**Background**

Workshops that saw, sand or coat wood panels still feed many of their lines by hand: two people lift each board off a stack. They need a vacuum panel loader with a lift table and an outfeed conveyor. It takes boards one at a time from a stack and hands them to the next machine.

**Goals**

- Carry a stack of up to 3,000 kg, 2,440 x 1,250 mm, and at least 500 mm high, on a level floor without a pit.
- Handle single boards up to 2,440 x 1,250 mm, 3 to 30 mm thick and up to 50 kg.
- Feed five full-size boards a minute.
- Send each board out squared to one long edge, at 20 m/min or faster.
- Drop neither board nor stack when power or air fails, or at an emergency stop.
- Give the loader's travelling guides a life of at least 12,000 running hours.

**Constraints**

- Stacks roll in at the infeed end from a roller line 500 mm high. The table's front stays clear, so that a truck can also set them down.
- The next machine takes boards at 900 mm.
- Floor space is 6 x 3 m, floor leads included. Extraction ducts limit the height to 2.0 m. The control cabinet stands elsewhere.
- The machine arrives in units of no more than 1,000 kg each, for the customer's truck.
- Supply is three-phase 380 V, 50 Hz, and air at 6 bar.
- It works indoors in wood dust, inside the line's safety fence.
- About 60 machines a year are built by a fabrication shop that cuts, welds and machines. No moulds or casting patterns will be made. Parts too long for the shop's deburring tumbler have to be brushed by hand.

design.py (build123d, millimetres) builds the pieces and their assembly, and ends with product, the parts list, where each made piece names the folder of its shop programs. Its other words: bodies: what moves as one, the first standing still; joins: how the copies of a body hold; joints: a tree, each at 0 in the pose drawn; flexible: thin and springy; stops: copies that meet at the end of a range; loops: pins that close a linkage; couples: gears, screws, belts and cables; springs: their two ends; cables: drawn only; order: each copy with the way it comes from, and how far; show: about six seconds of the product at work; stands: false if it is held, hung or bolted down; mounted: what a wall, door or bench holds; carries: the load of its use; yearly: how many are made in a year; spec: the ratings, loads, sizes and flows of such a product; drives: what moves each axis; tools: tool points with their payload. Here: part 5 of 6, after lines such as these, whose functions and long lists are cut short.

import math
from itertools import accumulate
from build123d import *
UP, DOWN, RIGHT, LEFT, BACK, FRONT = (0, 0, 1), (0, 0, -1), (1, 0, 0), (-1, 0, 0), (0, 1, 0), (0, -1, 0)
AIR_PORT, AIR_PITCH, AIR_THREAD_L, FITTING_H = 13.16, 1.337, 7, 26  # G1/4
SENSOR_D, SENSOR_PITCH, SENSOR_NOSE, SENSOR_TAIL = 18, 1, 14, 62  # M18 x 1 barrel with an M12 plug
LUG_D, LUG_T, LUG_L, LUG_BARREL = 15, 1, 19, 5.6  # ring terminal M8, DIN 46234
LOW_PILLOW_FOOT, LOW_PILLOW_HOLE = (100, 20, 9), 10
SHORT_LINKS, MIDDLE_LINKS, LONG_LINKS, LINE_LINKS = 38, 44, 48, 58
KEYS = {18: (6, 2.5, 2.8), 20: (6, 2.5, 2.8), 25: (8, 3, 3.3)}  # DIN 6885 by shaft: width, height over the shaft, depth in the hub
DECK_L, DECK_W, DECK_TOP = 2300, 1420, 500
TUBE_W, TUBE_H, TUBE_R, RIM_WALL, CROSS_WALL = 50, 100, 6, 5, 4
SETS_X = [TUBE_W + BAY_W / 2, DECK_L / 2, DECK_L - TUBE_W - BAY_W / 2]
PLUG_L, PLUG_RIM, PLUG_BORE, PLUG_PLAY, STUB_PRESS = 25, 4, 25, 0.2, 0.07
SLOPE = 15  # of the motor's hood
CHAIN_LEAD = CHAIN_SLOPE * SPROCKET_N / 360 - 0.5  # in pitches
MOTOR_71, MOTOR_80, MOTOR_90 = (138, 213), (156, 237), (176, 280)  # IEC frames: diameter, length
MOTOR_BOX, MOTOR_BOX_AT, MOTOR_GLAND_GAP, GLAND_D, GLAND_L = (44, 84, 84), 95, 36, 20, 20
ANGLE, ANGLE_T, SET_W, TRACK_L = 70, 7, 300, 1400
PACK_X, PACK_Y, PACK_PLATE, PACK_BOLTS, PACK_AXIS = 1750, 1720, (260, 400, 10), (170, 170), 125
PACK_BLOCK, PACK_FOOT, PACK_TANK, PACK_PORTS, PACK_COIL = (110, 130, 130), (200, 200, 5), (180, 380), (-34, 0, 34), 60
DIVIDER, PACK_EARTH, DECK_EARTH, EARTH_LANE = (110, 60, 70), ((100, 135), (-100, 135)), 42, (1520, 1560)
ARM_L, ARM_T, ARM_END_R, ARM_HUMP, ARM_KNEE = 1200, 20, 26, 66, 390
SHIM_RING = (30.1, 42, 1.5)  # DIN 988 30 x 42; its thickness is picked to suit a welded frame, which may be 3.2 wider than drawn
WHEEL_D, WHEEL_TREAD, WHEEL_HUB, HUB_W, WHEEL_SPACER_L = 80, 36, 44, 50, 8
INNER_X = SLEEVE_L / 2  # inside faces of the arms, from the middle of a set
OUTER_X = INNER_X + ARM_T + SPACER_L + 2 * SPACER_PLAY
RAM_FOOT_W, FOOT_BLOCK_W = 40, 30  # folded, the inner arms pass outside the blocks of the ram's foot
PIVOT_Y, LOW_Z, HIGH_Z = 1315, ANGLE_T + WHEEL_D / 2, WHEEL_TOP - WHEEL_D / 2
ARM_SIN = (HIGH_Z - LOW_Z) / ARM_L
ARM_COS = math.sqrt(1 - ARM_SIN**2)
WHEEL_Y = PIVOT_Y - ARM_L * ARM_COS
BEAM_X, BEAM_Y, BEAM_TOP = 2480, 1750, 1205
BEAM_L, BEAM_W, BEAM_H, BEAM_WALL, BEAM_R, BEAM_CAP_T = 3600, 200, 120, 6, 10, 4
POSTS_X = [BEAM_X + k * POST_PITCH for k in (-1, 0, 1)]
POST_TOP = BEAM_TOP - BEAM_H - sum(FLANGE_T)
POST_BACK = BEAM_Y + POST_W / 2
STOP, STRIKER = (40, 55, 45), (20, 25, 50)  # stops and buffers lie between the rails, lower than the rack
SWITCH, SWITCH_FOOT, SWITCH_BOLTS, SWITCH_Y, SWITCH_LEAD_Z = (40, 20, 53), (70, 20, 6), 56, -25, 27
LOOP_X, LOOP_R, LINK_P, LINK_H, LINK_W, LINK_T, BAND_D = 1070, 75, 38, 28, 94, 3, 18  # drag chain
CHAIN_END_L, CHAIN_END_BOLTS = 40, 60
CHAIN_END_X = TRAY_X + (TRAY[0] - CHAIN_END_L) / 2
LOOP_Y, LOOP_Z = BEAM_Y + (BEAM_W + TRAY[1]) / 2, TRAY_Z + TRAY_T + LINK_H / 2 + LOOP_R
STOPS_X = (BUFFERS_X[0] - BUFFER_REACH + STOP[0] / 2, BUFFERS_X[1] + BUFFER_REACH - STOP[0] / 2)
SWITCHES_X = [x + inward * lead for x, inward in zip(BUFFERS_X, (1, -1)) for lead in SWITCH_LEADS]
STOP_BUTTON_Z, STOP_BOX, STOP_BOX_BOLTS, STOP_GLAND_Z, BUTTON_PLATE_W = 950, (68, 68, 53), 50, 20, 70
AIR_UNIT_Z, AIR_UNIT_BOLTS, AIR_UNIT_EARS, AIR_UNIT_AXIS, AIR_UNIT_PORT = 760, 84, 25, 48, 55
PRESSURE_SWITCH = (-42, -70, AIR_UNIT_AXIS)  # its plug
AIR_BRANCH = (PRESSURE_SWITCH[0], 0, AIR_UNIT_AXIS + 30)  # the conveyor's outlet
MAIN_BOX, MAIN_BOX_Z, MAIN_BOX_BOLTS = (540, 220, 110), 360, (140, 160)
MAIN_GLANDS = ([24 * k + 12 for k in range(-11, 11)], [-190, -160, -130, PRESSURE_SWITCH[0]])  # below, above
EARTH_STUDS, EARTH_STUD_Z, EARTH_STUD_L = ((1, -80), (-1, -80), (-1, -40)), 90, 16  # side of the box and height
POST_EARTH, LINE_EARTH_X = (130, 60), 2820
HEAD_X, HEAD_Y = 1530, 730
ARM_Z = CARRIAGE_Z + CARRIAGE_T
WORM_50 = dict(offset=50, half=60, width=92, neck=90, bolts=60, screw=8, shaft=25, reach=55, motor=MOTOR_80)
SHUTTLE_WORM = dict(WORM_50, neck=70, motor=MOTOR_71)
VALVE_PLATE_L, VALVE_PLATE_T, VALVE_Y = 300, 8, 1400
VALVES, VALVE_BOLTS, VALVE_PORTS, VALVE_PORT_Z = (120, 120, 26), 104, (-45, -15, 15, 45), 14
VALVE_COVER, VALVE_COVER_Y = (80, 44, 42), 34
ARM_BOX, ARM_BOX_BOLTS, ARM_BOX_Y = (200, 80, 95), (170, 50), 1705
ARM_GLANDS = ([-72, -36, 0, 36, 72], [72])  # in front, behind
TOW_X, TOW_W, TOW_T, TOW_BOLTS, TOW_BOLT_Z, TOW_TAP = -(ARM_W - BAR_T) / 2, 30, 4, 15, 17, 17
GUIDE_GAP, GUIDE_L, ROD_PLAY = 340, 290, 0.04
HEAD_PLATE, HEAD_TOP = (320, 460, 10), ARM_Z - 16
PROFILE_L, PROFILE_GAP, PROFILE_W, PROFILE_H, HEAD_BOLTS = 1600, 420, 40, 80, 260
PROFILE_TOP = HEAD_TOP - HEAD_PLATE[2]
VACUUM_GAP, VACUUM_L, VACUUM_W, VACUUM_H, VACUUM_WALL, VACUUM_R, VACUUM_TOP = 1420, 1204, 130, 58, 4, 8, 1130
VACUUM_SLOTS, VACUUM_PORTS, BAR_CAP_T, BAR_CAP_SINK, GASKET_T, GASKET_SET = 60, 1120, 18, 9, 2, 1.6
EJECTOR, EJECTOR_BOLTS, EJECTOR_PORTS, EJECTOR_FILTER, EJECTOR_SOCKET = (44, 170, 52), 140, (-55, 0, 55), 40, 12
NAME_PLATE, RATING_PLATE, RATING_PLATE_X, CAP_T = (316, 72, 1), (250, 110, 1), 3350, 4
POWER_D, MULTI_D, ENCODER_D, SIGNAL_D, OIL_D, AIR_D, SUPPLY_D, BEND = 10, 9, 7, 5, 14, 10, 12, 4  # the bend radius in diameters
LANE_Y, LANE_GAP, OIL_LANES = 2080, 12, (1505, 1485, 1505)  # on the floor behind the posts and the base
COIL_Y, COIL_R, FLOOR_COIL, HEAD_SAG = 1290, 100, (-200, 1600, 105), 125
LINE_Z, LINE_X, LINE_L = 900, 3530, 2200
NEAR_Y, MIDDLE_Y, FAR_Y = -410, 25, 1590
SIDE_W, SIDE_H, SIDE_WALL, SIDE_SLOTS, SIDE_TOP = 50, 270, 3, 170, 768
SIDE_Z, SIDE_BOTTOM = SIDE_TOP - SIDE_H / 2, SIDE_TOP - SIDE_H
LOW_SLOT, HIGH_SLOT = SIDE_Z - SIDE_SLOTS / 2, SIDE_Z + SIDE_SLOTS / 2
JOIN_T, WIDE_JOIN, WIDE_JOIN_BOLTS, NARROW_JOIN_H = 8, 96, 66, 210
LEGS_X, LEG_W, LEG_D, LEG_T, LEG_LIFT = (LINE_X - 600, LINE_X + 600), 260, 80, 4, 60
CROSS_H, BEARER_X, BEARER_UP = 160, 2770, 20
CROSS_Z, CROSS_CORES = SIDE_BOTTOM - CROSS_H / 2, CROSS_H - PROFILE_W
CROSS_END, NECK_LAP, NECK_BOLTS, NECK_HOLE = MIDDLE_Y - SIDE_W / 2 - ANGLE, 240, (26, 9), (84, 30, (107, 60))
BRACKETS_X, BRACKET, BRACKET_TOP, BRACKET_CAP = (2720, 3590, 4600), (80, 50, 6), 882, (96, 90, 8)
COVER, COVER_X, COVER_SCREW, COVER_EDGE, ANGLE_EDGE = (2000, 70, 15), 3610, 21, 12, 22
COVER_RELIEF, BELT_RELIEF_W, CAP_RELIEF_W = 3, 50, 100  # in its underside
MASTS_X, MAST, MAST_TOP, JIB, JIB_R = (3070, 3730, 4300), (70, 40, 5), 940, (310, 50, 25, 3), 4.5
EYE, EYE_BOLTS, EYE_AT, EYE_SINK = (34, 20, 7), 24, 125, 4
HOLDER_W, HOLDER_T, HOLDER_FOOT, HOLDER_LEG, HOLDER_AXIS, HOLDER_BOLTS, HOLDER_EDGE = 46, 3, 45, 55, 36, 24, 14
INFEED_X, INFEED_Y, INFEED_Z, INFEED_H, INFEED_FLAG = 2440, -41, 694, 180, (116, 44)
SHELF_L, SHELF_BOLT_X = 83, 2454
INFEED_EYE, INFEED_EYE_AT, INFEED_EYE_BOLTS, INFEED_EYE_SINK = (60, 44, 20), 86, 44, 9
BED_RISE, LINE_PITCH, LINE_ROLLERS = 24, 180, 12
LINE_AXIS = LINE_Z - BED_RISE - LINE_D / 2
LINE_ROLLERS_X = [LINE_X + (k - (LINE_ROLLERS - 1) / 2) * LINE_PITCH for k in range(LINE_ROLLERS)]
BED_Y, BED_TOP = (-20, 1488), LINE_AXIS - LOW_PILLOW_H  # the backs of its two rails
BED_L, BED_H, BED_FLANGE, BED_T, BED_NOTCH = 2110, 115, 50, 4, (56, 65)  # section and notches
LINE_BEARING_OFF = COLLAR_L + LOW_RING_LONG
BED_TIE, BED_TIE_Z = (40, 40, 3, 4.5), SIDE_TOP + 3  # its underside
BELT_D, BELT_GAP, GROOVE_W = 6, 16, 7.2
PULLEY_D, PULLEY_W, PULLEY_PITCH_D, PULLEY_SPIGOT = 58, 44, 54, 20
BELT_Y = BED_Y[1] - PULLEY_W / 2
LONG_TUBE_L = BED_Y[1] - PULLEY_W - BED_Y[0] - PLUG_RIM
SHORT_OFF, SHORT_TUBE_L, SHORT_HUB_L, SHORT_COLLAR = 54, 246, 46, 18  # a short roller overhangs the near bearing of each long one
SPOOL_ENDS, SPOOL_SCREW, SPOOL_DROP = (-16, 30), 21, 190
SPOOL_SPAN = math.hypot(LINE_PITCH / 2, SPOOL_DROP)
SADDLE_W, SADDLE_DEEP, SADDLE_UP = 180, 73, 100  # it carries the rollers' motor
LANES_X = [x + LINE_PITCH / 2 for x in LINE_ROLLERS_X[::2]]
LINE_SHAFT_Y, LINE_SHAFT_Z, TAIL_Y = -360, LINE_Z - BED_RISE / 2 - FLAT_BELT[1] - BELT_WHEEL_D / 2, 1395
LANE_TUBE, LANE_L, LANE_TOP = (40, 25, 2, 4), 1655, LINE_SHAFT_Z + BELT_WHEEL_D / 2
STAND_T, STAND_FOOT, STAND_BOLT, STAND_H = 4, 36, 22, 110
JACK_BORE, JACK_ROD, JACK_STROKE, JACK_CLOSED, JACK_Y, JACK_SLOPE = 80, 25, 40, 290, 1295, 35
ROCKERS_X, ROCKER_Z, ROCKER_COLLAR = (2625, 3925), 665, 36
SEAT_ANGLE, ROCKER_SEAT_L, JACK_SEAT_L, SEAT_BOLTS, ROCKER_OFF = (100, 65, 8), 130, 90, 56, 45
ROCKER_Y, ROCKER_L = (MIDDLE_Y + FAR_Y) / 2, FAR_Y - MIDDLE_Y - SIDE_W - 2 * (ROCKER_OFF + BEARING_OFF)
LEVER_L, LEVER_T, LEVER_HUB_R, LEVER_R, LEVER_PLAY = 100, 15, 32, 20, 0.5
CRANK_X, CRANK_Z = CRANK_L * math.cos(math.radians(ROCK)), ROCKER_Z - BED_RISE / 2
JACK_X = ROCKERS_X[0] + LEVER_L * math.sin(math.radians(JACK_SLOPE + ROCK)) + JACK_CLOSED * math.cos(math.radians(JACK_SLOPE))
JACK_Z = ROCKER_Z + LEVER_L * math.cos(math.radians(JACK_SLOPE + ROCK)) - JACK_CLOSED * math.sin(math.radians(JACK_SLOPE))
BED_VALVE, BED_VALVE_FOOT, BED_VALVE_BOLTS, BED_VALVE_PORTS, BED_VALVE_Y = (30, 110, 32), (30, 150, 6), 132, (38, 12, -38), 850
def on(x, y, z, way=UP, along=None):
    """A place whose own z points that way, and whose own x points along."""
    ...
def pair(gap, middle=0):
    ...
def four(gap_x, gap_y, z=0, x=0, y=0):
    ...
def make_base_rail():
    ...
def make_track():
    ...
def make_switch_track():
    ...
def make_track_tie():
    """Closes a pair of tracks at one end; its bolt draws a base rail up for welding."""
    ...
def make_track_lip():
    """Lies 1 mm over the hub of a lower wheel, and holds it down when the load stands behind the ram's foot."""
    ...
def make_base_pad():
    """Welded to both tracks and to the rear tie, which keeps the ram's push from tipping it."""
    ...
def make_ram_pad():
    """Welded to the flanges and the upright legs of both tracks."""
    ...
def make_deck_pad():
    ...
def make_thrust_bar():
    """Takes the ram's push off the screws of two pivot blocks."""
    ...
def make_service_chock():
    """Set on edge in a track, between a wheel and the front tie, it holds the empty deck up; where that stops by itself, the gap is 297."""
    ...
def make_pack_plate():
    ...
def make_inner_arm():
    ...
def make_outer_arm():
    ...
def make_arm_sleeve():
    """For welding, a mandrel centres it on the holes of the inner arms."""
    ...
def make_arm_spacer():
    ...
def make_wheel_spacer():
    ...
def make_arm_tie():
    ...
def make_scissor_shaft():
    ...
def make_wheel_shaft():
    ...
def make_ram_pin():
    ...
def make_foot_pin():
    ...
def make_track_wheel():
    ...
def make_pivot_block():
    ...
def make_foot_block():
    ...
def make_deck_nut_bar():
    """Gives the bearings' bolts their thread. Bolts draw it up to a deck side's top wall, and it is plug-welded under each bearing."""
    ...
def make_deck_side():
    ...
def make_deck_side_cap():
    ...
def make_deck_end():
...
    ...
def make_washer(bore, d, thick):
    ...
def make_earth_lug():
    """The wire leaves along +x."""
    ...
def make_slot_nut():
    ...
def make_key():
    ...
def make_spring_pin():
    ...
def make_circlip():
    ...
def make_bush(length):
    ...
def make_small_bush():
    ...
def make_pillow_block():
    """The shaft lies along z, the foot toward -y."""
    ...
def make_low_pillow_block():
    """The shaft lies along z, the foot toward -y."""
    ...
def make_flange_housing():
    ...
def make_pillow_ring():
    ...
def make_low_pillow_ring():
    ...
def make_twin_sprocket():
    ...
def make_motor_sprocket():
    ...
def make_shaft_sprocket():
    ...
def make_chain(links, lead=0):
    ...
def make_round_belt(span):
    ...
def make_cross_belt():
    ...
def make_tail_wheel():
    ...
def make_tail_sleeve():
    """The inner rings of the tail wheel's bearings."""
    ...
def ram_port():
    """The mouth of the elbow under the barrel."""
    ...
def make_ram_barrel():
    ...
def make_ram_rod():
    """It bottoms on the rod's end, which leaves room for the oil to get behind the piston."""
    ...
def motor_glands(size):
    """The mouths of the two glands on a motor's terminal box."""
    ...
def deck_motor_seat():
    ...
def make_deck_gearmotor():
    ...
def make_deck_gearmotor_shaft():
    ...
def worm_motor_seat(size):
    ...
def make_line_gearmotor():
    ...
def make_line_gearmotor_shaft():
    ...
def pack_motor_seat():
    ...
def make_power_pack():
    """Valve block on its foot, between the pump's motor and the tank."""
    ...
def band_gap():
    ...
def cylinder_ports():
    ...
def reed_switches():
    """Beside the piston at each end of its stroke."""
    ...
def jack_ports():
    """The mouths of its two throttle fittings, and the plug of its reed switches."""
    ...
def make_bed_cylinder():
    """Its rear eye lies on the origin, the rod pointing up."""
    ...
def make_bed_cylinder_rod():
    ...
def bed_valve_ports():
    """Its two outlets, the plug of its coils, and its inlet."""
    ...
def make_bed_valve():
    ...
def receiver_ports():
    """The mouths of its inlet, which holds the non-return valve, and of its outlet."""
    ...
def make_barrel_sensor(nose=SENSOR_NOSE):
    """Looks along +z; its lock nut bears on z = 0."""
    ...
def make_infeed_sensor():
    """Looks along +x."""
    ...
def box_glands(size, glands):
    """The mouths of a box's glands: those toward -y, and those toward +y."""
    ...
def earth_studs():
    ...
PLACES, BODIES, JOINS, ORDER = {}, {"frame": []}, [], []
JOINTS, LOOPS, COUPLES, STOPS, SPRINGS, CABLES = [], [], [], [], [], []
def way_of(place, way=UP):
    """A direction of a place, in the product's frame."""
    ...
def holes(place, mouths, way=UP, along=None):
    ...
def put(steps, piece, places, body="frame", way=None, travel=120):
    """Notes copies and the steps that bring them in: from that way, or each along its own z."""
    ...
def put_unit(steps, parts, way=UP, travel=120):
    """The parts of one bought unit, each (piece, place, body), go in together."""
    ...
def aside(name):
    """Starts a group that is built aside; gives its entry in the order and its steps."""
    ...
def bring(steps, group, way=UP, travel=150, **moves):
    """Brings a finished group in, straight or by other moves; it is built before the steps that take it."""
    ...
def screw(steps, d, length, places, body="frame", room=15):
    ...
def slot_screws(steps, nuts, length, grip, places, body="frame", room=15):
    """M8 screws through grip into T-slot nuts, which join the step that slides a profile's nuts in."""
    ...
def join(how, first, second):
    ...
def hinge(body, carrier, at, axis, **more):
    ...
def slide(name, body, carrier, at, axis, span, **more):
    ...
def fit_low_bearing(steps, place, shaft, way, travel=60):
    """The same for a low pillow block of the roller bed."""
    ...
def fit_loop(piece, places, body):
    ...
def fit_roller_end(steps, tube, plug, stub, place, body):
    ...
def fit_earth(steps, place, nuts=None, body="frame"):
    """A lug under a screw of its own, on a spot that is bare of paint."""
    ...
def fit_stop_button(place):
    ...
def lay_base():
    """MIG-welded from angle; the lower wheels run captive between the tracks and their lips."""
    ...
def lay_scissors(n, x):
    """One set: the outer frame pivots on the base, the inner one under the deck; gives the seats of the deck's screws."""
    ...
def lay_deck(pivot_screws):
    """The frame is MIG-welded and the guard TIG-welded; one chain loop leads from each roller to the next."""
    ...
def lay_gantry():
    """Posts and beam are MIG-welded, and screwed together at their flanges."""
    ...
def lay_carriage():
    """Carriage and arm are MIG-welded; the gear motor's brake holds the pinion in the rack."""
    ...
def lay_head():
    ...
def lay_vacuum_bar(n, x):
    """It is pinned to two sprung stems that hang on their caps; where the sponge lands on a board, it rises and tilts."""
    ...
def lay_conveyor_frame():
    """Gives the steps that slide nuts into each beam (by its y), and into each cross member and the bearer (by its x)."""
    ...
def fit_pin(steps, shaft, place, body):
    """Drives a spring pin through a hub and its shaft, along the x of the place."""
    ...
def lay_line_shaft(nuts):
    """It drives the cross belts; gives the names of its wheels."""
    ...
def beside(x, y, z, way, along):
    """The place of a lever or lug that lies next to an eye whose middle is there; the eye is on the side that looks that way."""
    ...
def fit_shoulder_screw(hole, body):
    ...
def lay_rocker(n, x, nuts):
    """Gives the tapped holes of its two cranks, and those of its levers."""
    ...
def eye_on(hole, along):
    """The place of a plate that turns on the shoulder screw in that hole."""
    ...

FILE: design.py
def lay_bed_lift(nuts):
    """The tie rod keeps both rockers in step; gives the tapped holes of each one's cranks."""
    (first, (tie_start, rod_eye)), (second, (tie_end,)) = (lay_rocker(n, x, nuts) for n, x in enumerate(ROCKERS_X, 1))
    group, steps = aside("tie rod")
    eyes = [eye_on(hole, RIGHT) for hole in (tie_start, tie_end)]
    join("press", put(steps, "Tie rod", eyes[:1], "tie rod"), put(steps, "Small bush", eyes, "tie rod"))
    bring(ORDER, group)
    fit_shoulder_screw(tie_start, "rocker 1")
    fit_shoulder_screw(tie_end, "rocker 2")
    hinge("tie rod", "rocker 1", eyes[0].position, FRONT)
    LOOPS.append({"between": ["tie rod", "rocker 2"], "at": list(eyes[1].position), "axis": FRONT})

    foot = beside(JACK_X, JACK_Y, JACK_Z, BACK, DOWN)
    wall = SEAT_ANGLE[2]
    bracket = on(LEGS_X[0] - PROFILE_W / 2 - wall, foot.position.Y + LEVER_T / 2, SIDE_BOTTOM + wall, RIGHT, FRONT)
    group, steps = aside("cylinder bracket")
    join("weld", put(steps, "Cylinder bracket", [bracket]), put(steps, "Cylinder lug", [foot], way=UP))
    bring(ORDER, group)
    slot_screws(ORDER, nuts[LEGS_X[0]], 20, wall, holes(bracket, jack_seat_screws(), DOWN))
    jack = on(JACK_X, JACK_Y, JACK_Z) * Rot(0, JACK_SLOPE - 90, 0)
    case, rod = put_unit(ORDER, [("Bed cylinder", jack, "bed cylinder"), ("Bed cylinder rod", jack, "bed rod")], UP, 300)
    fit_shoulder_screw(foot, "frame")
    fit_shoulder_screw(rod_eye, "rocker 1")
    hinge("bed cylinder", "frame", jack.position, FRONT)
    slide("bed lift", "bed rod", "bed cylinder", jack.position, way_of(jack), [0, JACK_STROKE])
    LOOPS.append({"between": ["bed rod", "rocker 1"], "at": list((jack * Pos(0, 0, JACK_CLOSED)).position), "axis": FRONT})
    STOPS.extend({"joint": "bed lift", "at": end, "between": [rod, case]} for end in (0, JACK_STROKE))
    valve = on(LEGS_X[0], BED_VALVE_Y, SIDE_BOTTOM)
    put(ORDER, "Bed valve", [valve])
    slot_screws(ORDER, nuts[LEGS_X[0]], 16, BED_VALVE_FOOT[2], holes(valve, [(0, y, BED_VALVE_FOOT[2]) for y in pair(BED_VALVE_BOLTS)], UP, BACK))
    return first, second


def lay_bed(cranks):
    """MIG-welded; it carries the rollers and their motor. Gives the name of the motor's spool."""
    body, middle = "bed", sum(BED_Y) / 2
    drive = on(LINE_X, BED_Y[1] - SADDLE_DEEP, LINE_AXIS - SPOOL_DROP, BACK, DOWN)
    group, steps = aside("bed")
    rails = put(steps, "Bed rail", [on(LINE_X, BED_Y[1], BED_TOP, BACK)], body)
    join("weld", put(steps, "Motor saddle", [drive * Pos(0, -SADDLE_W / 2, 0)], body, FRONT), rails)
    ties = put(steps, "Bed tie", [on(x + CRANK_X, middle, BED_TIE_Z + BED_TIE[1] / 2, UP, BACK) for x in ROCKERS_X], body)
    join("weld", rails + put(steps, "Bed rail", [on(LINE_X, BED_Y[0], BED_TOP, FRONT, LEFT)], body), ties)
    lugs = [put(steps, piece, [eye_on(hole, UP) for hole in both], body, DOWN) for piece, both in zip(("Bed lug", "Slotted bed lug"), cranks)]
    for tie, both in zip(ties, lugs):
        join("weld", both, [tie])
    for lug, hole in zip(lugs[0], cranks[0]):
        join("press", put(steps, "Small bush", [eye_on(hole, UP)], body, travel=30), [lug])
    put_unit(steps, [("Line gearmotor", drive, body), ("Line gearmotor shaft", drive, "roller drive")], FRONT)
    screw(steps, 8, 16, holes(drive, four(WORM_50["bolts"], WORM_50["bolts"], BED_T)), body)
    wheel, bore = on(LINE_X, BELT_Y, drive.position.Z, FRONT, DOWN), WORM_50["shaft"]
    spool = put(steps, "Spool", [wheel], "roller drive", BACK)[0]
    put(steps, "Set screw M6x10", holes(wheel, [(bore / 2 + KEYS[bore][1] + 10, 0, SPOOL_SCREW)], RIGHT), "roller drive", travel=40)
    bring(ORDER, group, UP, 400)
    for n, both in enumerate(cranks, 1):
        for hole in both:
            fit_shoulder_screw(hole, f"rocker {n}")
    hinge(body, "rocker 1", (ROCKERS_X[0] + CRANK_X, ROCKER_Y, CRANK_Z), FRONT)
    LOOPS.append({"between": [body, "rocker 2"], "at": list(eye_on(cranks[1][0], UP).position), "axis": FRONT, "type": "slot", "along": RIGHT})
    hinge("roller drive", body, drive.position, BACK)
    return spool


def lay_line_roller(n, x):
    """A long roller between the bed's rails, and a short one pinned to its near stub; gives the name of its pulley."""
    body = f"line roller {n}"
    near, far = (on(x, y, LINE_AXIS, way, UP) for y, way in zip(BED_Y, (FRONT, BACK)))
    hub = near * Pos(0, 0, SHORT_OFF)
    short, steps = aside("short roller")
    middle = hub * Pos(0, 0, SHORT_COLLAR + SHORT_TUBE_L / 2)
    tube = put(steps, "Short roller tube", [middle], body)
    join("weld", put(steps, "Short roller hub", [hub * Rot(0, 0, 90)], body, BACK), tube)
    join("weld", put(steps, "Line roller plug", [middle * Pos(0, 0, SHORT_TUBE_L / 2 + PLUG_RIM)], body), tube)
    join("glue", put(steps, "Short lagging", [middle], body, travel=SHORT_TUBE_L + 70), tube)

    group, steps = aside("line roller")
    middle = far * Pos(0, 0, -PULLEY_W - LONG_TUBE_L / 2)
    tube = put(steps, "Long roller tube", [middle], body)
    pulley = put(steps, "Roller pulley", [far * Pos(0, 0, -PULLEY_W / 2)], body)
    join("weld", tube, pulley)
    fit_roller_end(steps, tube, "Line roller plug", "Pinned stub", near, body)
    stub = steps[-1]["put"]
    join("press", put(steps, "Idle stub", [far], body), pulley)
    join("glue", put(steps, "Long lagging", [middle], body, travel=LONG_TUBE_L + 120), tube)
    seats = fit_low_bearing(steps, on(x, BED_Y[0] - LINE_BEARING_OFF, LINE_AXIS, BACK, LEFT), body, FRONT, 120)
    seats += fit_low_bearing(steps, on(x, BED_Y[1] + LINE_BEARING_OFF, LINE_AXIS, FRONT), body, BACK)
    bring(steps, short, FRONT)
    fit_pin(steps, stub, hub * Pos(0, 0, SHORT_COLLAR / 2), body)
    bring(ORDER, group, UP, 80)
    put(ORDER, "Flange bolt M8x25", seats, "bed", travel=60)
    put(ORDER, "Lock nut M8", [seat * on(0, 0, -LOW_PILLOW_FOOT[2] - BED_T, DOWN) for seat in seats], "bed", travel=25)
    hinge(body, "bed", middle.position, BACK)
    return pulley[0]


def lay_round_belts(spool, pulleys):
    """Stretched round belts lead from the spool to the two middle rollers, and from each roller to the next one outward."""
    half, grooves = LINE_ROLLERS // 2, pair(BELT_GAP, BELT_Y)
    for run in (range(half - 1, -1, -1), range(half, LINE_ROLLERS)):
        piece, drive, driver, start = "Spool belt", "roller drive", spool, Vector(LINE_X, 0, LINE_AXIS - SPOOL_DROP)
        for k in run:
            body, end = f"line roller {k + 1}", Vector(LINE_ROLLERS_X[k], 0, LINE_AXIS)
            belt = fit_loop(piece, [on(start.X, grooves[k % 2], start.Z, BACK, tuple(end - start))], "bed")
            COUPLES.append({"follows": body, "drive": drive, "between": [pulleys[k], driver], "belt": belt})
            piece, drive, driver, start = "Round belt", body, pulleys[k], end


def lay_lane(n, x, wheel, nuts):
    """One cross belt with its slider tube and its tail wheel."""
    body, (width, height, _, _), y = f"tail wheel {n}", LANE_TUBE, (LINE_SHAFT_Y + TAIL_Y) / 2
    feet = [on(x - width / 2, beam, SIDE_TOP, UP, BACK) for beam in (MIDDLE_Y, FAR_Y)]
    tail = on(x, TAIL_Y, LINE_SHAFT_Z, RIGHT)
    group, steps = aside("lane")
    tube = put(steps, "Lane tube", [on(x, y, LANE_TOP - height / 2, UP, BACK)])
    for piece, foot in zip(("Lane stand", "Tail stand"), feet):
        join("weld", put(steps, piece, [foot], way=LEFT), tube)
    _, idler = put_unit(steps, [("Tail sleeve", tail, "frame"), ("Tail wheel", tail, body)], RIGHT)
    screw(steps, 10, 60, [tail * Pos(0, 0, width / 2)])
    put(steps, "Flange nut", [tail * on(0, 0, -width / 2 - STAND_T, DOWN)], travel=30)
    bring(ORDER, group)
    for beam, foot in zip((MIDDLE_Y, FAR_Y), feet):
        slot_screws(ORDER, nuts[beam], 16, STAND_T, [foot * on(0, STAND_BOLT, STAND_T, UP, BACK)])
    hinge(body, "frame", tail.position, RIGHT)
    belt = fit_loop("Cross belt", [on(x, y, LINE_SHAFT_Z, RIGHT)], "frame")
    COUPLES.append({"follows": body, "drive": "line shaft", "between": [idler, wheel], "belt": belt})


def lay_infeed_sensor(nuts):
    shelf, holder = on(INFEED_X, MIDDLE_Y - SIDE_W / 2, INFEED_Z - ANGLE_T, UP, LEFT), on(INFEED_X, INFEED_Y, INFEED_Z, UP, BACK)
    put(ORDER, "Infeed shelf", [shelf])
    slot_screws(ORDER, nuts[MIDDLE_Y], 18, ANGLE_T, [on(x, shelf.position.Y - ANGLE_T, HIGH_SLOT, FRONT) for x in pair(HOLDER_BOLTS, SHELF_BOLT_X)])
    put(ORDER, "Infeed holder", [holder])
    screw(ORDER, 6, 12, holes(holder, infeed_bolts(STAND_T)))
    eye = holder * infeed_seat()
    put(ORDER, "Infeed sensor", [eye], travel=40)
    screw(ORDER, 4, 16, holes(eye, [(x, 0, INFEED_EYE[2] - INFEED_EYE_SINK) for x in pair(INFEED_EYE_BOLTS)]))


def lay_conveyor_fittings(nuts):
    face, cover_z = NEAR_Y - SIDE_W / 2, BRACKET_TOP + BRACKET_CAP[2] - COVER_RELIEF
    for x in BRACKETS_X:
        place = on(x, face, SIDE_Z, FRONT, UP)
        group, steps = aside("cover bracket")
        join("weld", put(steps, "Cover bracket", [place]), put(steps, "Bracket cap", [on(x - BRACKET[0] / 2, face, BRACKET_TOP)]))
        bring(ORDER, group, FRONT)
        slot_screws(ORDER, nuts[NEAR_Y], 16, BRACKET[2], holes(place, [(u, BRACKET[0] - ANGLE_EDGE, BRACKET[2]) for u in pair(SIDE_SLOTS)], UP, BACK))
    put(ORDER, "Bearing cover", [on(COVER_X, face + COVER_SCREW - COVER_EDGE + COVER[1] / 2, cover_z)])
    screw(ORDER, 8, 20, [on(x - BRACKET[0] / 2, face + COVER_SCREW, cover_z + COVER[2]) for x in BRACKETS_X])
    length, width, height, wall = JIB
    for x in MASTS_X:
        place = on(x, face, SIDE_Z, FRONT, DOWN)
        jib = on(x + width / 2 - MAST[2], face - MAST[1] + length / 2, MAST_TOP + height / 2, UP, BACK)
        eye = jib * eye_seat()
        group, steps = aside("sensor arm")
        join("weld", put(steps, "Sensor mast", [place]), put(steps, "Sensor jib", [jib]))
        put(steps, "Flat sensor", [eye])
        screw(steps, 3, 6, holes(eye, [(u, 0, EYE[2] - EYE_SINK) for u in pair(EYE_BOLTS)]))
        bring(ORDER, group, FRONT, length)
        slot_screws(ORDER, nuts[NEAR_Y], 16, MAST[2], holes(place, [(u, MAST[0] - ANGLE_EDGE, MAST[2]) for u in pair(SIDE_SLOTS)], UP, BACK))
    join("glue", put(ORDER, "Rating plate", [on(RATING_PLATE_X, face, SIDE_Z, FRONT)]), ["Conveyor beam-1"])
    fit_stop_button(PLACES["Button plate"][0] * Pos(0, 0, JOIN_T))


def lay_conveyor():
    nuts = lay_conveyor_frame()
    lay_infeed_sensor(nuts)
    fit_earth(ORDER, on(LINE_EARTH_X, FAR_Y + SIDE_W / 2, LOW_SLOT, BACK), nuts[FAR_Y])
    wheels = lay_line_shaft(nuts)
    spool = lay_bed(lay_bed_lift(nuts))
    lay_round_belts(spool, [lay_line_roller(n, x) for n, x in enumerate(LINE_ROLLERS_X, 1)])
    for n, (x, wheel) in enumerate(zip(LANES_X, wheels), 1):
        lay_lane(n, x, wheel, nuts)
    lay_conveyor_fittings(nuts)


def lay_machine():
    lay_base()
    lay_deck([seat for n, x in enumerate(SETS_X, 1) for seat in lay_scissors(n, x)])
    lay_conveyor()
    lay_gantry()
    lay_carriage()
    lay_head()
    for n, x in enumerate(pair(VACUUM_GAP, HEAD_X), 1):
        lay_vacuum_bar(n, x)


lay_machine()


# ---------------------------------------------------------------- cables and hoses


def clipped(d, corners, body="frame"):
    """A stretch that is tied to a body, straight between rounded corners; the ties are not drawn."""
    corners = [Vector(corner) for corner in corners]
    ways = [(end - start).normalized() for start, end in zip(corners, corners[1:])]
    marks = [(corners[0], ways[0])]
    for corner, before, after in zip(corners[1:], ways, ways[1:]):
        cut = BEND * d * math.tan(math.radians(before.get_angle(after)) / 2)
        marks += [(corner - before * cut, before), (corner + after * cut, after)]
    return [[body, list(at), list(way)] for at, way in marks + [(corners[-1], ways[-1])]]


def hanging(body, *marks):
    """A loose stretch through (point, direction) marks."""
    return [[body, list(at), list(Vector(way).normalized())] for at, way in marks]


def coiled(body, place, r, quarters, rise):
    """Turns about a place's z, starting on its x."""
    turns = [place * Rot(0, 0, 90 * k) * Pos(r, 0, rise * k / 4) for k in range(quarters + 1)]
    return hanging(body, *[(turn.position, way_of(turn, BACK)) for turn in turns])


def cable(d, *stretches, finish="black rubber"):
    CABLES.append({"d": d, "finish": finish, "through": sum(stretches, [])})


def tails(piece):
    return [(place * Pos(0, 0, -SENSOR_TAIL)).position for place in PLACES[piece]]


def glands_of(piece, mouths):
    return [(PLACES[piece][0] * mouth).position for mouth in mouths]


def stop_glands():
    return [(place * Pos(0, -STOP_BOX[1] / 2 - GLAND_L, STOP_GLAND_Z)).position for place in PLACES["Stop box"]]


def to_main_box(k, d, x):
    """Corners from the floor at x, along a lane, up to the k-th gland from the left (from the right, if negative)."""
    gland = glands_of("Main box", box_glands(MAIN_BOX, MAIN_GLANDS)[0])[::-1][k]
    y = LANE_Y + LANE_GAP * abs(k)
    return [(x, y, d / 2), (gland.X, y, d / 2), (gland.X, gland.Y + 80, d / 2), (gland.X, gland.Y, 110), gland]


def down_post(k, x, z):
    y = POST_BACK + SIGNAL_D
    return [(x, y, z), (x, y, 90), (x, y + 110, SIGNAL_D / 2), *to_main_box(k, SIGNAL_D, x)]


def wire_lift():
    pump = glands_of("Power pack", [pack_motor_seat() * mouth for mouth in motor_glands(MOTOR_90)])[0]
    valve = Vector(PACK_X, PACK_Y, PACK_PLATE[2] + PACK_AXIS + PACK_BLOCK[2] / 2 + PACK_COIL)
    for k, (d, top) in enumerate(((POWER_D, pump), (SIGNAL_D, valve))):
        over, behind = top.Z + 50, POST_BACK + 80
        cable(d, clipped(d, [top, (top.X, top.Y, over), (top.X, behind, over), (top.X, behind, d / 2), *to_main_box(k, d, top.X)]))
    d = SIGNAL_D
    for k, tail in enumerate(tails("Lift switch")[:2]):
        x = tail.X + 50 - k * LANE_GAP
        over_rail = [(x, DECK_W - 140, d / 2), (x, DECK_W - 40, ANGLE + d), (x, DECK_W + 90, ANGLE + d), (x, DECK_W + 170, d / 2)]
        cable(d, clipped(d, [tail, (x, tail.Y, tail.Z), (x, tail.Y + 100, d / 2), *over_rail, *to_main_box(3 + k, d, x)]))
    limit, _, infeed = tails("Lift switch")[:3]  # the infeed height's lead goes into the Y plug of the lower limit
    plug, out, top = limit + Vector(-15, 0, 7.25), infeed.X + 28, infeed.Z + 50
    cable(d, clipped(d, [infeed, (out, infeed.Y, infeed.Z), (out, infeed.Y, top), (plug.X, plug.Y, top), plug]))

    high, low, port_z = ANGLE + 20, ANGLE_T + OIL_D / 2 + 1, PACK_PLATE[2] + PACK_AXIS
    for n, (x, off, y) in enumerate(zip(SETS_X, PACK_PORTS, OIL_LANES)):
        start, port = PACK_X + off, PLACES["Ram barrel"][n] * ram_port()
        ramp = math.copysign(130, x - start)
        across = [(start, PACK_Y - PACK_BLOCK[1] / 2 - DIVIDER[1] - GLAND_L, port_z), (start, y, port_z), (start + ramp, y, low), (x - ramp, y, low), (x, y, high)]
        under_tie = [(x, PIVOT_Y - 20, high), (x, PIVOT_Y - 125, low), (x, PIVOT_Y - 200, low)]
        cable(OIL_D, clipped(OIL_D, across + under_tie), hanging(f"ram barrel {n + 1}", (port.position, way_of(port, DOWN))))


def down_scissors(n, x, start):
    """Along an inner arm from that far out, round the middle pivot, and back along an outer arm."""
    d, middle = SIGNAL_D, ((PIVOT_Y + WHEEL_Y) / 2, (LOW_Z + HIGH_Z) / 2)
    inner, outer = (on(x, *middle, RIGHT, (0, ARM_COS, lean * ARM_SIN)) for lean in (1, -1))
    return [
        clipped(d, [(inner * Pos(u, v, 0)).position for u, v in ((start, 15), (100, 40), (0, 40))], f"inner arms {n}"),
        hanging(f"inner arms {n}", ((inner * Pos(-45, 10, 0)).position, way_of(inner, FRONT))),
        clipped(d, [(outer * Pos(u, v, 0)).position for u, v in ((10, -40), (100, -40), (380, 35), (500, 35))], f"outer arms {n}"),
    ]


def wire_deck():
    """The sensors' leads follow the nearest scissors, round the middle pivot; the motor's hang down to a loose coil."""
    d = SIGNAL_D
    for tail, (n, k, gland) in zip(tails("Light sensor"), ((1, 0, 8), (1, 1, 9), (3, 0, 2))):
        x, lane, y, z = SETS_X[n - 1] + OUTER_X - 10 - k * LANE_GAP, tail.X - 28 + k * LANE_GAP, PIVOT_Y - 30 + k * LANE_GAP, DECK_TOP - TUBE_H - 15
        cable(
            d,
            clipped(d, [tail, (tail.X, tail.Y, z), (lane, tail.Y + 100, z), (lane, y, z), (x + 70, y, z)], "deck"),
            *down_scissors(n, x, 480),
            clipped(d, [(x, PIVOT_Y + 50, 110), (x, DECK_W + 130, 110), (x, DECK_W + 230, d / 2), *to_main_box(gland, d, x)]),
        )
    d, (x, y, r) = POWER_D, FLOOR_COIL
    for k, gland in enumerate(glands_of("Deck gearmotor", [deck_motor_seat() * mouth for mouth in motor_glands(MOTOR_80)])):
        at, lane = y - 5 * d * k, x - 2 * r - k * LANE_GAP
        coil = coiled("frame", on(x, at, r + d / 2, BACK, DOWN), r, 4, 2 * d)
        slack = hanging("frame", ((x + r - 4 * d * k, at - r, 2 * d), (0, 3, -1)))
        away = clipped(d, [(x - r, at + 2 * d, d / 2), (lane, at + 2 * d, d / 2), *to_main_box(10 + k, d, lane)])
        cable(d, hanging("deck", (gland, way_of(Rot(0, -SLOPE, 0), DOWN))), slack, coil, away)

def to_beam_end(switches, out):
    """A slow-down switch's lead plugs into its end switch, whose own leaves over the beam's end."""
    (end, slow), y, z, half = switches, BEAM_Y + SWITCH_Y, BEAM_TOP + SWITCH_LEAD_Z, out * SWITCH[0] / 2
    cable(SIGNAL_D, clipped(SIGNAL_D, [(slow + half, y, z), (end - half, y, z)]))
    return [(end + half, y, z)]


def wire_gantry():
    d, first, last, under = SIGNAL_D, POSTS_X[0], POSTS_X[-1], POST_TOP - 25
    stack, button = tails("Stack sensor")[0], stop_glands()[1]
    cable(d, clipped(d, [stack, stack + Vector(0, 45, 0), *down_post(5, first + 80, stack.Z - 120)]))
    cable(d, clipped(d, [button, button - Vector(0, 0, 40), *down_post(6, first + 40, button.Z - 120)]))
    left, right = (Vector(x + out * (STOP[0] + d), BEAM_Y + SWITCH_Y, BEAM_TOP + SWITCH_LEAD_Z) for x, out in zip(STOPS_X, (-1, 1)))
    loop = hanging("frame", (left + Vector(-70, 0, -150), DOWN), (left + Vector(-10, 0, -235), RIGHT), (left + Vector(150, 30, -165), RIGHT))
    away = clipped(d, [(first - 170, POST_BACK + d, under), *down_post(7, first - 70, under)])
    cable(d, clipped(d, [*to_beam_end(SWITCHES_X[:2], -1), left]), loop, away)
    cable(d, clipped(d, [*to_beam_end(SWITCHES_X[2:], 1), right, (right.X, POST_BACK + d, under), *down_post(-1, last + 70, under)]))
    gland = glands_of("Main box", box_glands(MAIN_BOX, MAIN_GLANDS)[1])[-1]
    cable(d, hanging("frame", (*glands_of("Air unit", [Pos(*PRESSURE_SWITCH)]), DOWN), (gland, DOWN)))


def line_motor_glands():
    return [(place * worm_motor_seat(WORM_50) * motor_glands(MOTOR_80)[1]).position for place in PLACES["Line gearmotor"]]


def wire_conveyor():
    """The leads gather behind the near beam and cross beside the last cross member."""
    z, d = SIDE_BOTTOM + NECK_HOLE[2][1], SIGNAL_D

    def lane(k):
        return NEAR_Y + 110 + k * LANE_GAP

    def away(k, d):
        x, y = LEGS_X[1] - 30 - k * LANE_GAP, FAR_Y - 220 + k * LANE_GAP
        return [(x, lane(k), z), (x, lane(k), CROSS_Z + 50), (x, y, CROSS_Z + 50), (x, y, d / 2), (x + LEG_W, y, d / 2), *to_main_box(k - 7, d, x + LEG_W)]

    (plug,) = glands_of("Infeed sensor", [Pos(-INFEED_EYE[0] / 2 - GLAND_L, 0, INFEED_EYE[2] / 2)])
    x, y = BEARER_X - 130, INFEED_Y - HOLDER_W
    cable(d, clipped(d, [plug, (plug.X, y, plug.Z), (plug.X, y, INFEED_Z - 20), (x, y, INFEED_Z - 20), (x, lane(0), z), *away(0, d)]))
    behind_mast, over_beam = NEAR_Y - SIDE_W / 2 + d, SIDE_TOP + 4 * d
    for k, eye in enumerate(PLACES["Flat sensor"], 1):
        start = (eye * Pos(-EYE[0] / 2, 0, EYE[2] / 2)).position
        x = start.X
        cable(d, clipped(d, [start, (x, behind_mast, start.Z), (x, behind_mast, over_beam), (x, lane(k), over_beam), (x, lane(k), z), *away(k, d)]))
    sag = hanging("frame", (line_motor_glands()[0], RIGHT), ((LINE_X - 70, lane(5), z - 270), RIGHT), ((LINE_X + 240, lane(4), z - 160), (1, 0, 2)))
    cable(POWER_D, sag, clipped(POWER_D, [(LINE_X + 400, lane(4), z), *away(4, POWER_D)]))
    button = stop_glands()[0]
    cable(d, clipped(d, [button, (button.X, button.Y, LOW_SLOT - 20), (button.X, lane(5), z), *away(5, d)]))


def wire_bed():
    """Leads and air pass beside the first far leg; the motor's cable hangs slack."""
    rear, front, reeds = glands_of("Bed cylinder", jack_ports())
    *outlets, coils, inlet = glands_of("Bed valve", bed_valve_ports())
    d, x, z = SIGNAL_D, LEGS_X[0] + 50, SIDE_BOTTOM - 20

    def away(k, y):
        u, v = x + k * LANE_GAP, FAR_Y - 150 - k * LANE_GAP
        return [(u, y, z), (u, v, z), (u, v, d / 2), (u + LEG_W / 2, v, d / 2), *to_main_box(k - 10, d, u + LEG_W / 2)]

    over, y = coils.Z + 30, JACK_Y - 150
    cable(d, clipped(d, [coils, (coils.X, coils.Y, over), (x, coils.Y, over), *away(0, coils.Y)]))
    cable(d, hanging("bed cylinder", (reeds, FRONT)), clipped(d, [(LEGS_X[0], y, coils.Z), (x + LANE_GAP, y, coils.Z), *away(1, y)]))
    gland = line_motor_glands()[1]
    slack = hanging("bed", (gland, BACK), (gland + Vector(0, 45, -60), DOWN)) + hanging("frame", (gland + Vector(0, -30, -400), DOWN))
    cable(POWER_D, slack, clipped(POWER_D, [(gland.X, FAR_Y, POWER_D / 2), *to_main_box(-8, POWER_D, gland.X)]))
    for outlet, port in zip(outlets, (rear, front)):
        cable(AIR_D, hanging("frame", (outlet, UP)), hanging("bed cylinder", (port, BACK)))
    (branch,) = glands_of("Air unit", [Pos(*AIR_BRANCH)])
    x, y = LEGS_X[0] + LEG_W / 2 + 2 * AIR_D, branch.Y + 60
    cable(AIR_D, clipped(AIR_D, [branch, (branch.X, y, branch.Z), (x, y, z), (x, inlet.Y + 200, z), (x, inlet.Y, inlet.Z), inlet]))


def through_drag_chain(y):
    return coiled("chain bend", on(LOOP_X, y, LOOP_Z, BACK, DOWN), LOOP_R, 2, 0)


def wire_carriage():
    low, high = pair(2 * LOOP_R, LOOP_Z)
    fixed, towed = (x - CHAIN_END_L / 2 for x in (CHAIN_END_X, HEAD_X + TOW_X))
    for y in pair(band_gap(), LOOP_Y):  # the drag chain's two bands, bend included
        cable(BAND_D, hanging("frame", ((fixed, y, low), LEFT)), through_drag_chain(y), hanging("carriage", ((towed, y, high), RIGHT)), finish="black plastic")
    signal, encoder, power, _ = glands_of("Main box", box_glands(MAIN_BOX, MAIN_GLANDS)[1])
    ends = glands_of("Shuttle gearmotor", [worm_motor_seat(SHUTTLE_WORM) * mouth for mouth in motor_glands(MOTOR_71)])
    ends += glands_of("Arm box", box_glands(ARM_BOX, ARM_GLANDS)[1])
    for k, (d, start, end) in enumerate(zip((POWER_D, ENCODER_D, MULTI_D), (power, encoder, signal), ends)):
        y = LOOP_Y + (k - 0.5) * LANE_GAP
        rise = hanging("frame", (start, UP)) + clipped(d, [(start.X, y, AIR_UNIT_Z), (start.X, y, low), (fixed, y, low)])
        cable(d, rise, through_drag_chain(y), clipped(d, [(towed, y, high), (end.X, y, high), (end.X, y, end.Z), end], "carriage"))
    outlet, y, port_z = Vector(POSTS_X[1] + AIR_UNIT_PORT, POST_BACK + AIR_UNIT_AXIS, AIR_UNIT_Z), LOOP_Y - 1.5 * LANE_GAP, ARM_Z + VALVE_PLATE_T + VALVE_PORT_Z
    inlet, feed = glands_of("Air receiver", receiver_ports())
    x, over = outlet.X + 55, (POST_TOP + low) / 2
    filling = clipped(SUPPLY_D, [(x, y, POST_TOP), (x, y, over), (inlet.X, y, over), inlet])
    cable(SUPPLY_D, hanging("frame", (outlet, RIGHT), (outlet + Vector(55, 0, 55), UP)), filling)
    rise = clipped(SUPPLY_D, [feed, (feed.X, y, low), (fixed, y, low)])
    front = BEAM_Y - BEAM_W / 2 - 20
    into_arm = [(towed, y, high), (HEAD_X, y, high), (HEAD_X, front, high), (HEAD_X, front - 100, port_z), (HEAD_X, VALVE_Y + VALVES[1] / 2 + GLAND_L, port_z)]
    cable(SUPPLY_D, rise, through_drag_chain(y), clipped(SUPPLY_D, into_arm, "carriage"))


def wire_head():
    glands, cylinder = glands_of("Arm box", box_glands(ARM_BOX, ARM_GLANDS)[0]), PLACES["Air cylinder"][0].position
    ports = [Vector(HEAD_X + x, VALVE_Y - VALVES[1] / 2 - GLAND_L, ARM_Z + VALVE_PLATE_T + VALVE_PORT_Z) for x in VALVE_PORTS]
    d, out = SIGNAL_D, Vector(0, -60, 0)
    plug = PLACES["Valve island"][0].position + Vector(0, VALVE_COVER_Y, VALVES[2] + VALVE_COVER[2] + GLAND_L)
    cable(d, clipped(d, [glands[2], (plug.X, plug.Y, glands[2].Z), plug], "carriage"))
    for port, mouth in zip(ports[1:3], cylinder_ports()):
        fitting = cylinder + Vector(mouth) + Vector(0, FITTING_H, 0)
        past_rod = (HEAD_X + math.copysign(35, port.X - HEAD_X), HEAD_Y + GUIDE_GAP / 2, fitting.Z)
        cable(AIR_D, hanging("carriage", (port, FRONT), (past_rod, FRONT), (fitting, FRONT)))
    for n, side in enumerate((-1, 1)):
        reed, x, z = cylinder + Vector(reed_switches()[n]) + Vector(6 * side, 0, 0), HEAD_X + 92 * side, ARM_Z + 85
        gland = glands[2 + side]
        cable(d, clipped(d, [gland, gland + out, (x, VALVE_Y + 140, z), (x, HEAD_Y + 150, z), (x, HEAD_Y, reed.Z), reed], "carriage"))

        ejector, over, gap = PLACES["Ejector"][n], HEAD_TOP + 2, VALVE_Y - VALVE_PLATE_L / 2
        switch, beyond = ((ejector * Pos(0, -EJECTOR[1] / 2 - reach, -EJECTOR[2] / 2)).position for reach in (EJECTOR_FILTER, EJECTOR_FILTER + 6 * d))
        gland, x, lane = glands[2 + 2 * side], HEAD_X + 103 * side, HEAD_X + 290 * side
        cable(
            d,
            clipped(d, [gland, gland + out, (x, VALVE_Y + 140, z - 25), (x, gap - 20, z - 25), (x, gap - 20, ARM_Z - 40)], "carriage"),
            hanging("head", (((x + lane) / 2, gap - 60, PROFILE_TOP - HEAD_SAG), (2 * side, -1, 0))),
            clipped(d, [(lane, gap - 100, over - 50), (lane, gap - 100, over), (lane, beyond.Y, over), beyond, switch], "head"),
        )
        tail, socket = tails("Lift switch")[3 + n], (ejector * Pos(-EJECTOR[0] / 2 - EJECTOR_SOCKET, 0, -EJECTOR[2] / 2)).position
        x = socket.X + 25 * side
        cable(d, clipped(d, [tail, tail + out, (x, HEAD_Y, tail.Z), (x, HEAD_Y, socket.Z), socket], "head"))
        near, inlet, far = sorted(((ejector * Pos(EJECTOR[0] / 2 + GLAND_L, y, -EJECTOR[2] / 2)).position for y in EJECTOR_PORTS), key=lambda at: at.Y)
        port, x, lane = ports[3 * n], HEAD_X + 78 * side, HEAD_X + 260 * side
        cable(
            AIR_D,
            hanging("carriage", (port, FRONT)),
            coiled("carriage", on(port.X, COIL_Y, port.Z + COIL_R, LEFT, DOWN), COIL_R, 4, port.X - x),
            hanging("carriage", ((x, gap - 60, ARM_Z - 50), DOWN)),
            hanging("head", (((x + lane) / 2, gap - 100, PROFILE_TOP - HEAD_SAG), (2 * side, -1, 0))),
            clipped(AIR_D, [(lane, gap - 140, over - 50), (lane, gap - 140, over), (lane, HEAD_Y + 160, over), (lane, HEAD_Y, inlet.Z), inlet], "head"),
        )
        for mouth, way in ((near, -1), (far, 1)):
            x = ejector.position.X
            arch = hanging(
                "head",
                (mouth, (-side, 0, 0)),
                (mouth + Vector(-60 * side, 55 * way, 40), (0, way, 0.7)),
                ((x - 20 * side, HEAD_Y + way * (VACUUM_PORTS / 2 - 140), HEAD_TOP + 45), (0.3 * side, way, 0)),
            )
            cable(AIR_D, arch, hanging(f"bar {n + 1}", ((x, HEAD_Y + way * VACUUM_PORTS / 2, VACUUM_TOP + FITTING_H), DOWN)))


def wire_earth():
    """Lift base, gantry and conveyor each have a lead of their own to a stud on the main box; one more joins the deck to the base."""
    d, reach, colour = SIGNAL_D, 70, "#7fb52a plastic"
    lift, base, deck, conveyor, gantry = ((lug * Pos(LUG_L, 0, LUG_BARREL / 2)).position for lug in PLACES["Earth lug"])
    for lug, stud, (side, _) in zip((lift, gantry, conveyor), glands_of("Main box", earth_studs()), EARTH_STUDS):
        x = max(stud.X - side * reach, lug.X + reach / 2)
        turn = (x, stud.Y, lug.Z) if lug.Z > stud.Z else (x, lug.Y, stud.Z)
        cable(d, clipped(d, [lug, (x, lug.Y, lug.Z), turn, (x, stud.Y, stud.Z), stud]), finish=colour)
    x, y, (lane_x, lane_y) = deck.X + OUTER_X - 10, deck.Y - reach / 2, EARTH_LANE
    over_arm = clipped(d, [deck, (deck.X, y, deck.Z), (deck.X + INNER_X, y, deck.Z)], "deck")
    away = clipped(d, [(x, PIVOT_Y + 50, 110), (x, lane_y, 110), (lane_x, lane_y, 110), (lane_x, lane_y, base.Z), (lane_x, base.Y, base.Z), base])
    cable(d, over_arm, *down_scissors(2, x, 400), away, finish=colour)


wire_lift()
wire_deck()
wire_gantry()
wire_conveyor()
wire_bed()
wire_carriage()
wire_head()
wire_earth()


def copies(piece, places):
    return [place * piece for place in places]


if __name__ == "__main__":
    assembly = Compound(children=[
        *copies(make_base_rail(), PLACES["Base rail"]),  # Base rail
        *copies(make_track(), PLACES["Track"]),  # Track
        *copies(make_track_lip(), PLACES["Track lip"]),  # Track lip
        *copies(make_track_tie(), PLACES["Track tie"]),  # Track tie
        *copies(make_base_pad(), PLACES["Base pad"]),  # Base pad
        *copies(make_thrust_bar(), PLACES["Thrust bar"]),  # Thrust bar
        *copies(make_ram_pad(), PLACES["Ram pad"]),  # Ram pad
        *copies(make_switch_track(), PLACES["Switch track"]),  # Switch track
        *copies(make_pack_plate(), PLACES["Pack plate"]),  # Pack plate
        *copies(make_flange_bolt(8, 16), PLACES["Flange bolt M8x16"]),  # Flange bolt M8x16
        *copies(make_power_pack(), PLACES["Power pack"]),  # Power pack
        *copies(make_cap_screw(8, 14), PLACES["Screw M8x14"]),  # Screw M8x14
        *copies(make_earth_lug(), PLACES["Earth lug"]),  # Earth lug
        *copies(make_cap_screw(8, 10), PLACES["Screw M8x10"]),  # Screw M8x10
        *copies(make_barrel_sensor(ANGLE_T), PLACES["Lift switch"]),  # Lift switch
        *copies(make_service_chock(), PLACES["Service chock"]),  # Service chock
        *copies(make_outer_arm(), PLACES["Outer arm"]),  # Outer arm
        *copies(make_arm_tie(), PLACES["Arm tie"]),  # Arm tie
        *copies(make_bush(ARM_T), PLACES["Short bush"]),  # Short bush
        *copies(make_inner_arm(), PLACES["Inner arm"]),  # Inner arm
        *copies(make_arm_sleeve(), PLACES["Arm sleeve"]),  # Arm sleeve
        *copies(make_arm_spacer(), PLACES["Arm spacer"]),  # Arm spacer
        *copies(make_scissor_shaft(), PLACES["Scissor shaft"]),  # Scissor shaft
        *copies(make_washer(*SHIM_RING), PLACES["Shim ring"]),  # Shim ring
        *copies(make_circlip(), PLACES["Circlip"]),  # Circlip
        *copies(make_ram_barrel(), PLACES["Ram barrel"]),  # Ram barrel
        *copies(make_ram_rod(), PLACES["Ram rod"]),  # Ram rod
        *copies(make_ram_pin(), PLACES["Ram pin"]),  # Ram pin
        *copies(make_foot_block(), PLACES["Foot block"]),  # Foot block
        *copies(make_bush(FOOT_BLOCK_W), PLACES["Foot bush"]),  # Foot bush
        *copies(make_pivot_block(), PLACES["Pivot block"]),  # Pivot block
        *copies(make_bush(HUB_W), PLACES["Long bush"]),  # Long bush
        *copies(make_foot_pin(), PLACES["Foot pin"]),  # Foot pin
        *copies(make_wheel_shaft(), PLACES["Wheel shaft"]),  # Wheel shaft
        *copies(make_wheel_spacer(), PLACES["Wheel spacer"]),  # Wheel spacer
        *copies(make_track_wheel(), PLACES["Track wheel"]),  # Track wheel
        *copies(make_set_screw(8, 10), PLACES["Set screw M8x10"]),  # Set screw M8x10
        *copies(make_cap_screw(10, 65), PLACES["Screw M10x65"]),  # Screw M10x65
        *copies(make_deck_side(), PLACES["Deck side"]),  # Deck side
        *copies(make_deck_end(), PLACES["Deck end"]),  # Deck end
        *copies(make_deck_sensor_tube(), PLACES["Deck sensor tube"]),  # Deck sensor tube
        *copies(make_deck_cross_tube(), PLACES["Deck cross tube"]),  # Deck cross tube
        *copies(make_deck_nut_bar(), PLACES["Deck nut bar"]),  # Deck nut bar
        *copies(make_deck_side_cap(), PLACES["Deck side cap"]),  # Deck side cap
        *copies(make_deck_plate(), PLACES["Deck plate"]),  # Deck plate
        *copies(make_deck_pad(), PLACES["Deck pad"]),  # Deck pad
        *copies(make_deck_motor_plate(), PLACES["Deck motor plate"]),  # Deck motor plate
        *copies(make_hood_pan(), PLACES["Hood pan"]),  # Hood pan
        *copies(make_chain_pan(), PLACES["Chain pan"]),  # Chain pan
        *copies(make_guard_post(), PLACES["Guard post"]),  # Guard post
        *copies(make_sensor_holder(), PLACES["Sensor holder"]),  # Sensor holder
        *copies(make_cap_screw(4, 8), PLACES["Screw M4x8"]),  # Screw M4x8
        *copies(make_barrel_sensor(), PLACES["Light sensor"]),  # Light sensor
        *copies(make_deck_gearmotor(), PLACES["Deck gearmotor"]),  # Deck gearmotor
        *copies(make_deck_gearmotor_shaft(), PLACES["Deck gearmotor shaft"]),  # Deck gearmotor shaft
        *copies(make_cap_screw(8, 20), PLACES["Screw M8x20"]),  # Screw M8x20
        *copies(make_motor_sprocket(), PLACES["Motor sprocket"]),  # Motor sprocket
        *copies(make_set_screw(6, 10), PLACES["Set screw M6x10"]),  # Set screw M6x10
        *copies(make_deck_roller_tube(), PLACES["Deck roller tube"]),  # Deck roller tube
        *copies(make_deck_roller_plug(), PLACES["Deck roller plug"]),  # Deck roller plug
        *copies(make_idle_stub(), PLACES["Idle stub"]),  # Idle stub
        *copies(make_drive_stub(), PLACES["Drive stub"]),  # Drive stub
        *copies(make_pillow_block(), PLACES["Pillow block"]),  # Pillow block
        *copies(make_pillow_ring(), PLACES["Pillow ring"]),  # Pillow ring
        *copies(make_set_screw(6, 5), PLACES["Set screw M6x5"]),  # Set screw M6x5
        *copies(make_key(), PLACES["Key"]),  # Key
        *copies(make_twin_sprocket(), PLACES["Twin sprocket"]),  # Twin sprocket
        *copies(make_flange_bolt(10, 30), PLACES["Flange bolt M10x30"]),  # Flange bolt M10x30
        *copies(make_chain(SHORT_LINKS, CHAIN_LEAD), PLACES["Motor chain"]),  # Motor chain
        *copies(make_chain(MIDDLE_LINKS), PLACES["Chain 44"]),  # Chain 44
        *copies(make_chain(LONG_LINKS), PLACES["Chain 48"]),  # Chain 48
        *copies(make_chain(SHORT_LINKS), PLACES["Chain 38"]),  # Chain 38
        *copies(make_chain_guard(), PLACES["Chain guard"]),  # Chain guard
        *copies(make_motor_hood(), PLACES["Motor hood"]),  # Motor hood
        *copies(make_guard_end(), PLACES["Guard end"]),  # Guard end
        *copies(make_cap_screw(8, 12), PLACES["Screw M8x12"]),  # Screw M8x12
        *copies(make_leg_foot(), PLACES["Leg foot"]),  # Leg foot
        *copies(make_leg_shoe(), PLACES["Leg shoe"]),  # Leg shoe
        *copies(make_leg_head(), PLACES["Leg head"]),  # Leg head
        *copies(make_leg(), PLACES["Leg"]),  # Leg
        *copies(make_leg_cheek(), PLACES["Leg cheek"]),  # Leg cheek
        *copies(make_flange_bolt(10, 25), PLACES["Flange bolt M10x25"]),  # Flange bolt M10x25
        *copies(make_flange_nut(), PLACES["Flange nut"]),  # Flange nut
        *copies(make_conveyor_beam(), PLACES["Conveyor beam"]),  # Conveyor beam
        *copies(make_conveyor_beam_cap(), PLACES["Conveyor beam cap"]),  # Conveyor beam cap
        *copies(make_button_plate(), PLACES["Button plate"]),  # Button plate
        *copies(make_cap_screw(8, 30), PLACES["Screw M8x30"]),  # Screw M8x30
        *copies(make_slot_nut(), PLACES["Slot nut"]),  # Slot nut
        *copies(make_leg_plate(), PLACES["Leg plate"]),  # Leg plate
        *copies(make_neck_plate(), PLACES["Neck plate"]),  # Neck plate
        *copies(make_cross_neck(), PLACES["Cross neck"]),  # Cross neck
        *copies(make_cross_member(), PLACES["Cross member"]),  # Cross member
        *copies(make_cross_plate(), PLACES["Cross plate"]),  # Cross plate
        *copies(make_countersunk_screw(), PLACES["Countersunk screw"]),  # Countersunk screw
        *copies(make_cap_screw(8, 16), PLACES["Screw M8x16"]),  # Screw M8x16
        *copies(make_beam_cleat(), PLACES["Beam cleat"]),  # Beam cleat
        *copies(make_cap_screw(8, 18), PLACES["Screw M8x18"]),  # Screw M8x18
        *copies(make_bearer(), PLACES["Bearer"]),  # Bearer
        *copies(make_bearer_plate(), PLACES["Bearer plate"]),  # Bearer plate
        *copies(make_infeed_shelf(), PLACES["Infeed shelf"]),  # Infeed shelf
        *copies(make_infeed_holder(), PLACES["Infeed holder"]),  # Infeed holder
        *copies(make_cap_screw(6, 12), PLACES["Screw M6x12"]),  # Screw M6x12
        *copies(make_infeed_sensor(), PLACES["Infeed sensor"]),  # Infeed sensor
        *copies(make_cap_screw(4, 16), PLACES["Screw M4x16"]),  # Screw M4x16
        *copies(make_drive_plate(), PLACES["Drive plate"]),  # Drive plate
        *copies(make_line_guard_post(), PLACES["Line guard post"]),  # Line guard post
        *copies(make_line_gearmotor(), PLACES["Line gearmotor"]),  # Line gearmotor
        *copies(make_line_gearmotor_shaft(), PLACES["Line gearmotor shaft"]),  # Line gearmotor shaft
        *copies(make_line_shaft(), PLACES["Line shaft"]),  # Line shaft
        *copies(make_belt_wheel_hub(), PLACES["Belt wheel hub"]),  # Belt wheel hub
        *copies(make_belt_wheel(), PLACES["Belt wheel"]),  # Belt wheel
        *copies(make_spring_pin(), PLACES["Spring pin"]),  # Spring pin
        *copies(make_bearing_stand(), PLACES["Bearing stand"]),  # Bearing stand
        *copies(make_flange_housing(), PLACES["Flange housing"]),  # Flange housing
        *copies(make_pillow_ring(), PLACES["Flange ring"]),  # Flange ring
        *copies(make_lock_nut(8), PLACES["Lock nut M8"]),  # Lock nut M8
        *copies(make_shaft_sprocket(), PLACES["Shaft sprocket"]),  # Shaft sprocket
        *copies(make_chain(LINE_LINKS), PLACES["Chain 58"]),  # Chain 58
        *copies(make_line_guard(), PLACES["Line guard"]),  # Line guard
        *copies(make_line_guard_end(), PLACES["Line guard end"]),  # Line guard end
        *copies(make_rocker_tube(), PLACES["Rocker tube"]),  # Rocker tube
        *copies(make_rocker_lever(), PLACES["Rocker lever"]),  # Rocker lever
        *copies(make_rocker_crank(), PLACES["Rocker crank"]),  # Rocker crank
        *copies(make_rocker_stub(), PLACES["Rocker stub"]),  # Rocker stub
        *copies(make_rocker_bracket(), PLACES["Rocker bracket"]),  # Rocker bracket
        *copies(make_flange_bolt(10, 35), PLACES["Flange bolt M10x35"]),  # Flange bolt M10x35
        *copies(make_tie_rod(), PLACES["Tie rod"]),  # Tie rod
        *copies(make_small_bush(), PLACES["Small bush"]),  # Small bush
        *copies(make_shoulder_screw(), PLACES["Shoulder screw"]),  # Shoulder screw
        *copies(make_cylinder_bracket(), PLACES["Cylinder bracket"]),  # Cylinder bracket
        *copies(make_cylinder_lug(), PLACES["Cylinder lug"]),  # Cylinder lug
        *copies(make_bed_cylinder(), PLACES["Bed cylinder"]),  # Bed cylinder
        *copies(make_bed_cylinder_rod(), PLACES["Bed cylinder rod"]),  # Bed cylinder rod
        *copies(make_bed_valve(), PLACES["Bed valve"]),  # Bed valve
        *copies(make_bed_rail(), PLACES["Bed rail"]),  # Bed rail
        *copies(make_motor_saddle(), PLACES["Motor saddle"]),  # Motor saddle
        *copies(make_bed_tie(), PLACES["Bed tie"]),  # Bed tie
        *copies(make_bed_lug(), PLACES["Bed lug"]),  # Bed lug
        *copies(make_slotted_bed_lug(), PLACES["Slotted bed lug"]),  # Slotted bed lug
        *copies(make_spool(), PLACES["Spool"]),  # Spool
        *copies(make_short_roller_tube(), PLACES["Short roller tube"]),  # Short roller tube
        *copies(make_short_roller_hub(), PLACES["Short roller hub"]),  # Short roller hub
        *copies(make_line_roller_plug(), PLACES["Line roller plug"]),  # Line roller plug
        *copies(make_short_lagging(), PLACES["Short lagging"]),  # Short lagging
        *copies(make_long_roller_tube(), PLACES["Long roller tube"]),  # Long roller tube
        *copies(make_roller_pulley(), PLACES["Roller pulley"]),  # Roller pulley
        *copies(make_pinned_stub(), PLACES["Pinned stub"]),  # Pinned stub
        *copies(make_long_lagging(), PLACES["Long lagging"]),  # Long lagging
        *copies(make_low_pillow_block(), PLACES["Low pillow block"]),  # Low pillow block
        *copies(make_low_pillow_ring(), PLACES["Low pillow ring"]),  # Low pillow ring
        *copies(make_set_screw(5, 5), PLACES["Set screw M5x5"]),  # Set screw M5x5
        *copies(make_flange_bolt(8, 25), PLACES["Flange bolt M8x25"]),  # Flange bolt M8x25
        *copies(make_round_belt(SPOOL_SPAN), PLACES["Spool belt"]),  # Spool belt
        *copies(make_round_belt(LINE_PITCH), PLACES["Round belt"]),  # Round belt
        *copies(make_lane_tube(), PLACES["Lane tube"]),  # Lane tube
        *copies(make_lane_stand(), PLACES["Lane stand"]),  # Lane stand
        *copies(make_tail_stand(), PLACES["Tail stand"]),  # Tail stand
        *copies(make_tail_sleeve(), PLACES["Tail sleeve"]),  # Tail sleeve
        *copies(make_tail_wheel(), PLACES["Tail wheel"]),  # Tail wheel
        *copies(make_cap_screw(10, 60), PLACES["Screw M10x60"]),  # Screw M10x60
        *copies(make_cross_belt(), PLACES["Cross belt"]),  # Cross belt
        *copies(make_cover_bracket(), PLACES["Cover bracket"]),  # Cover bracket
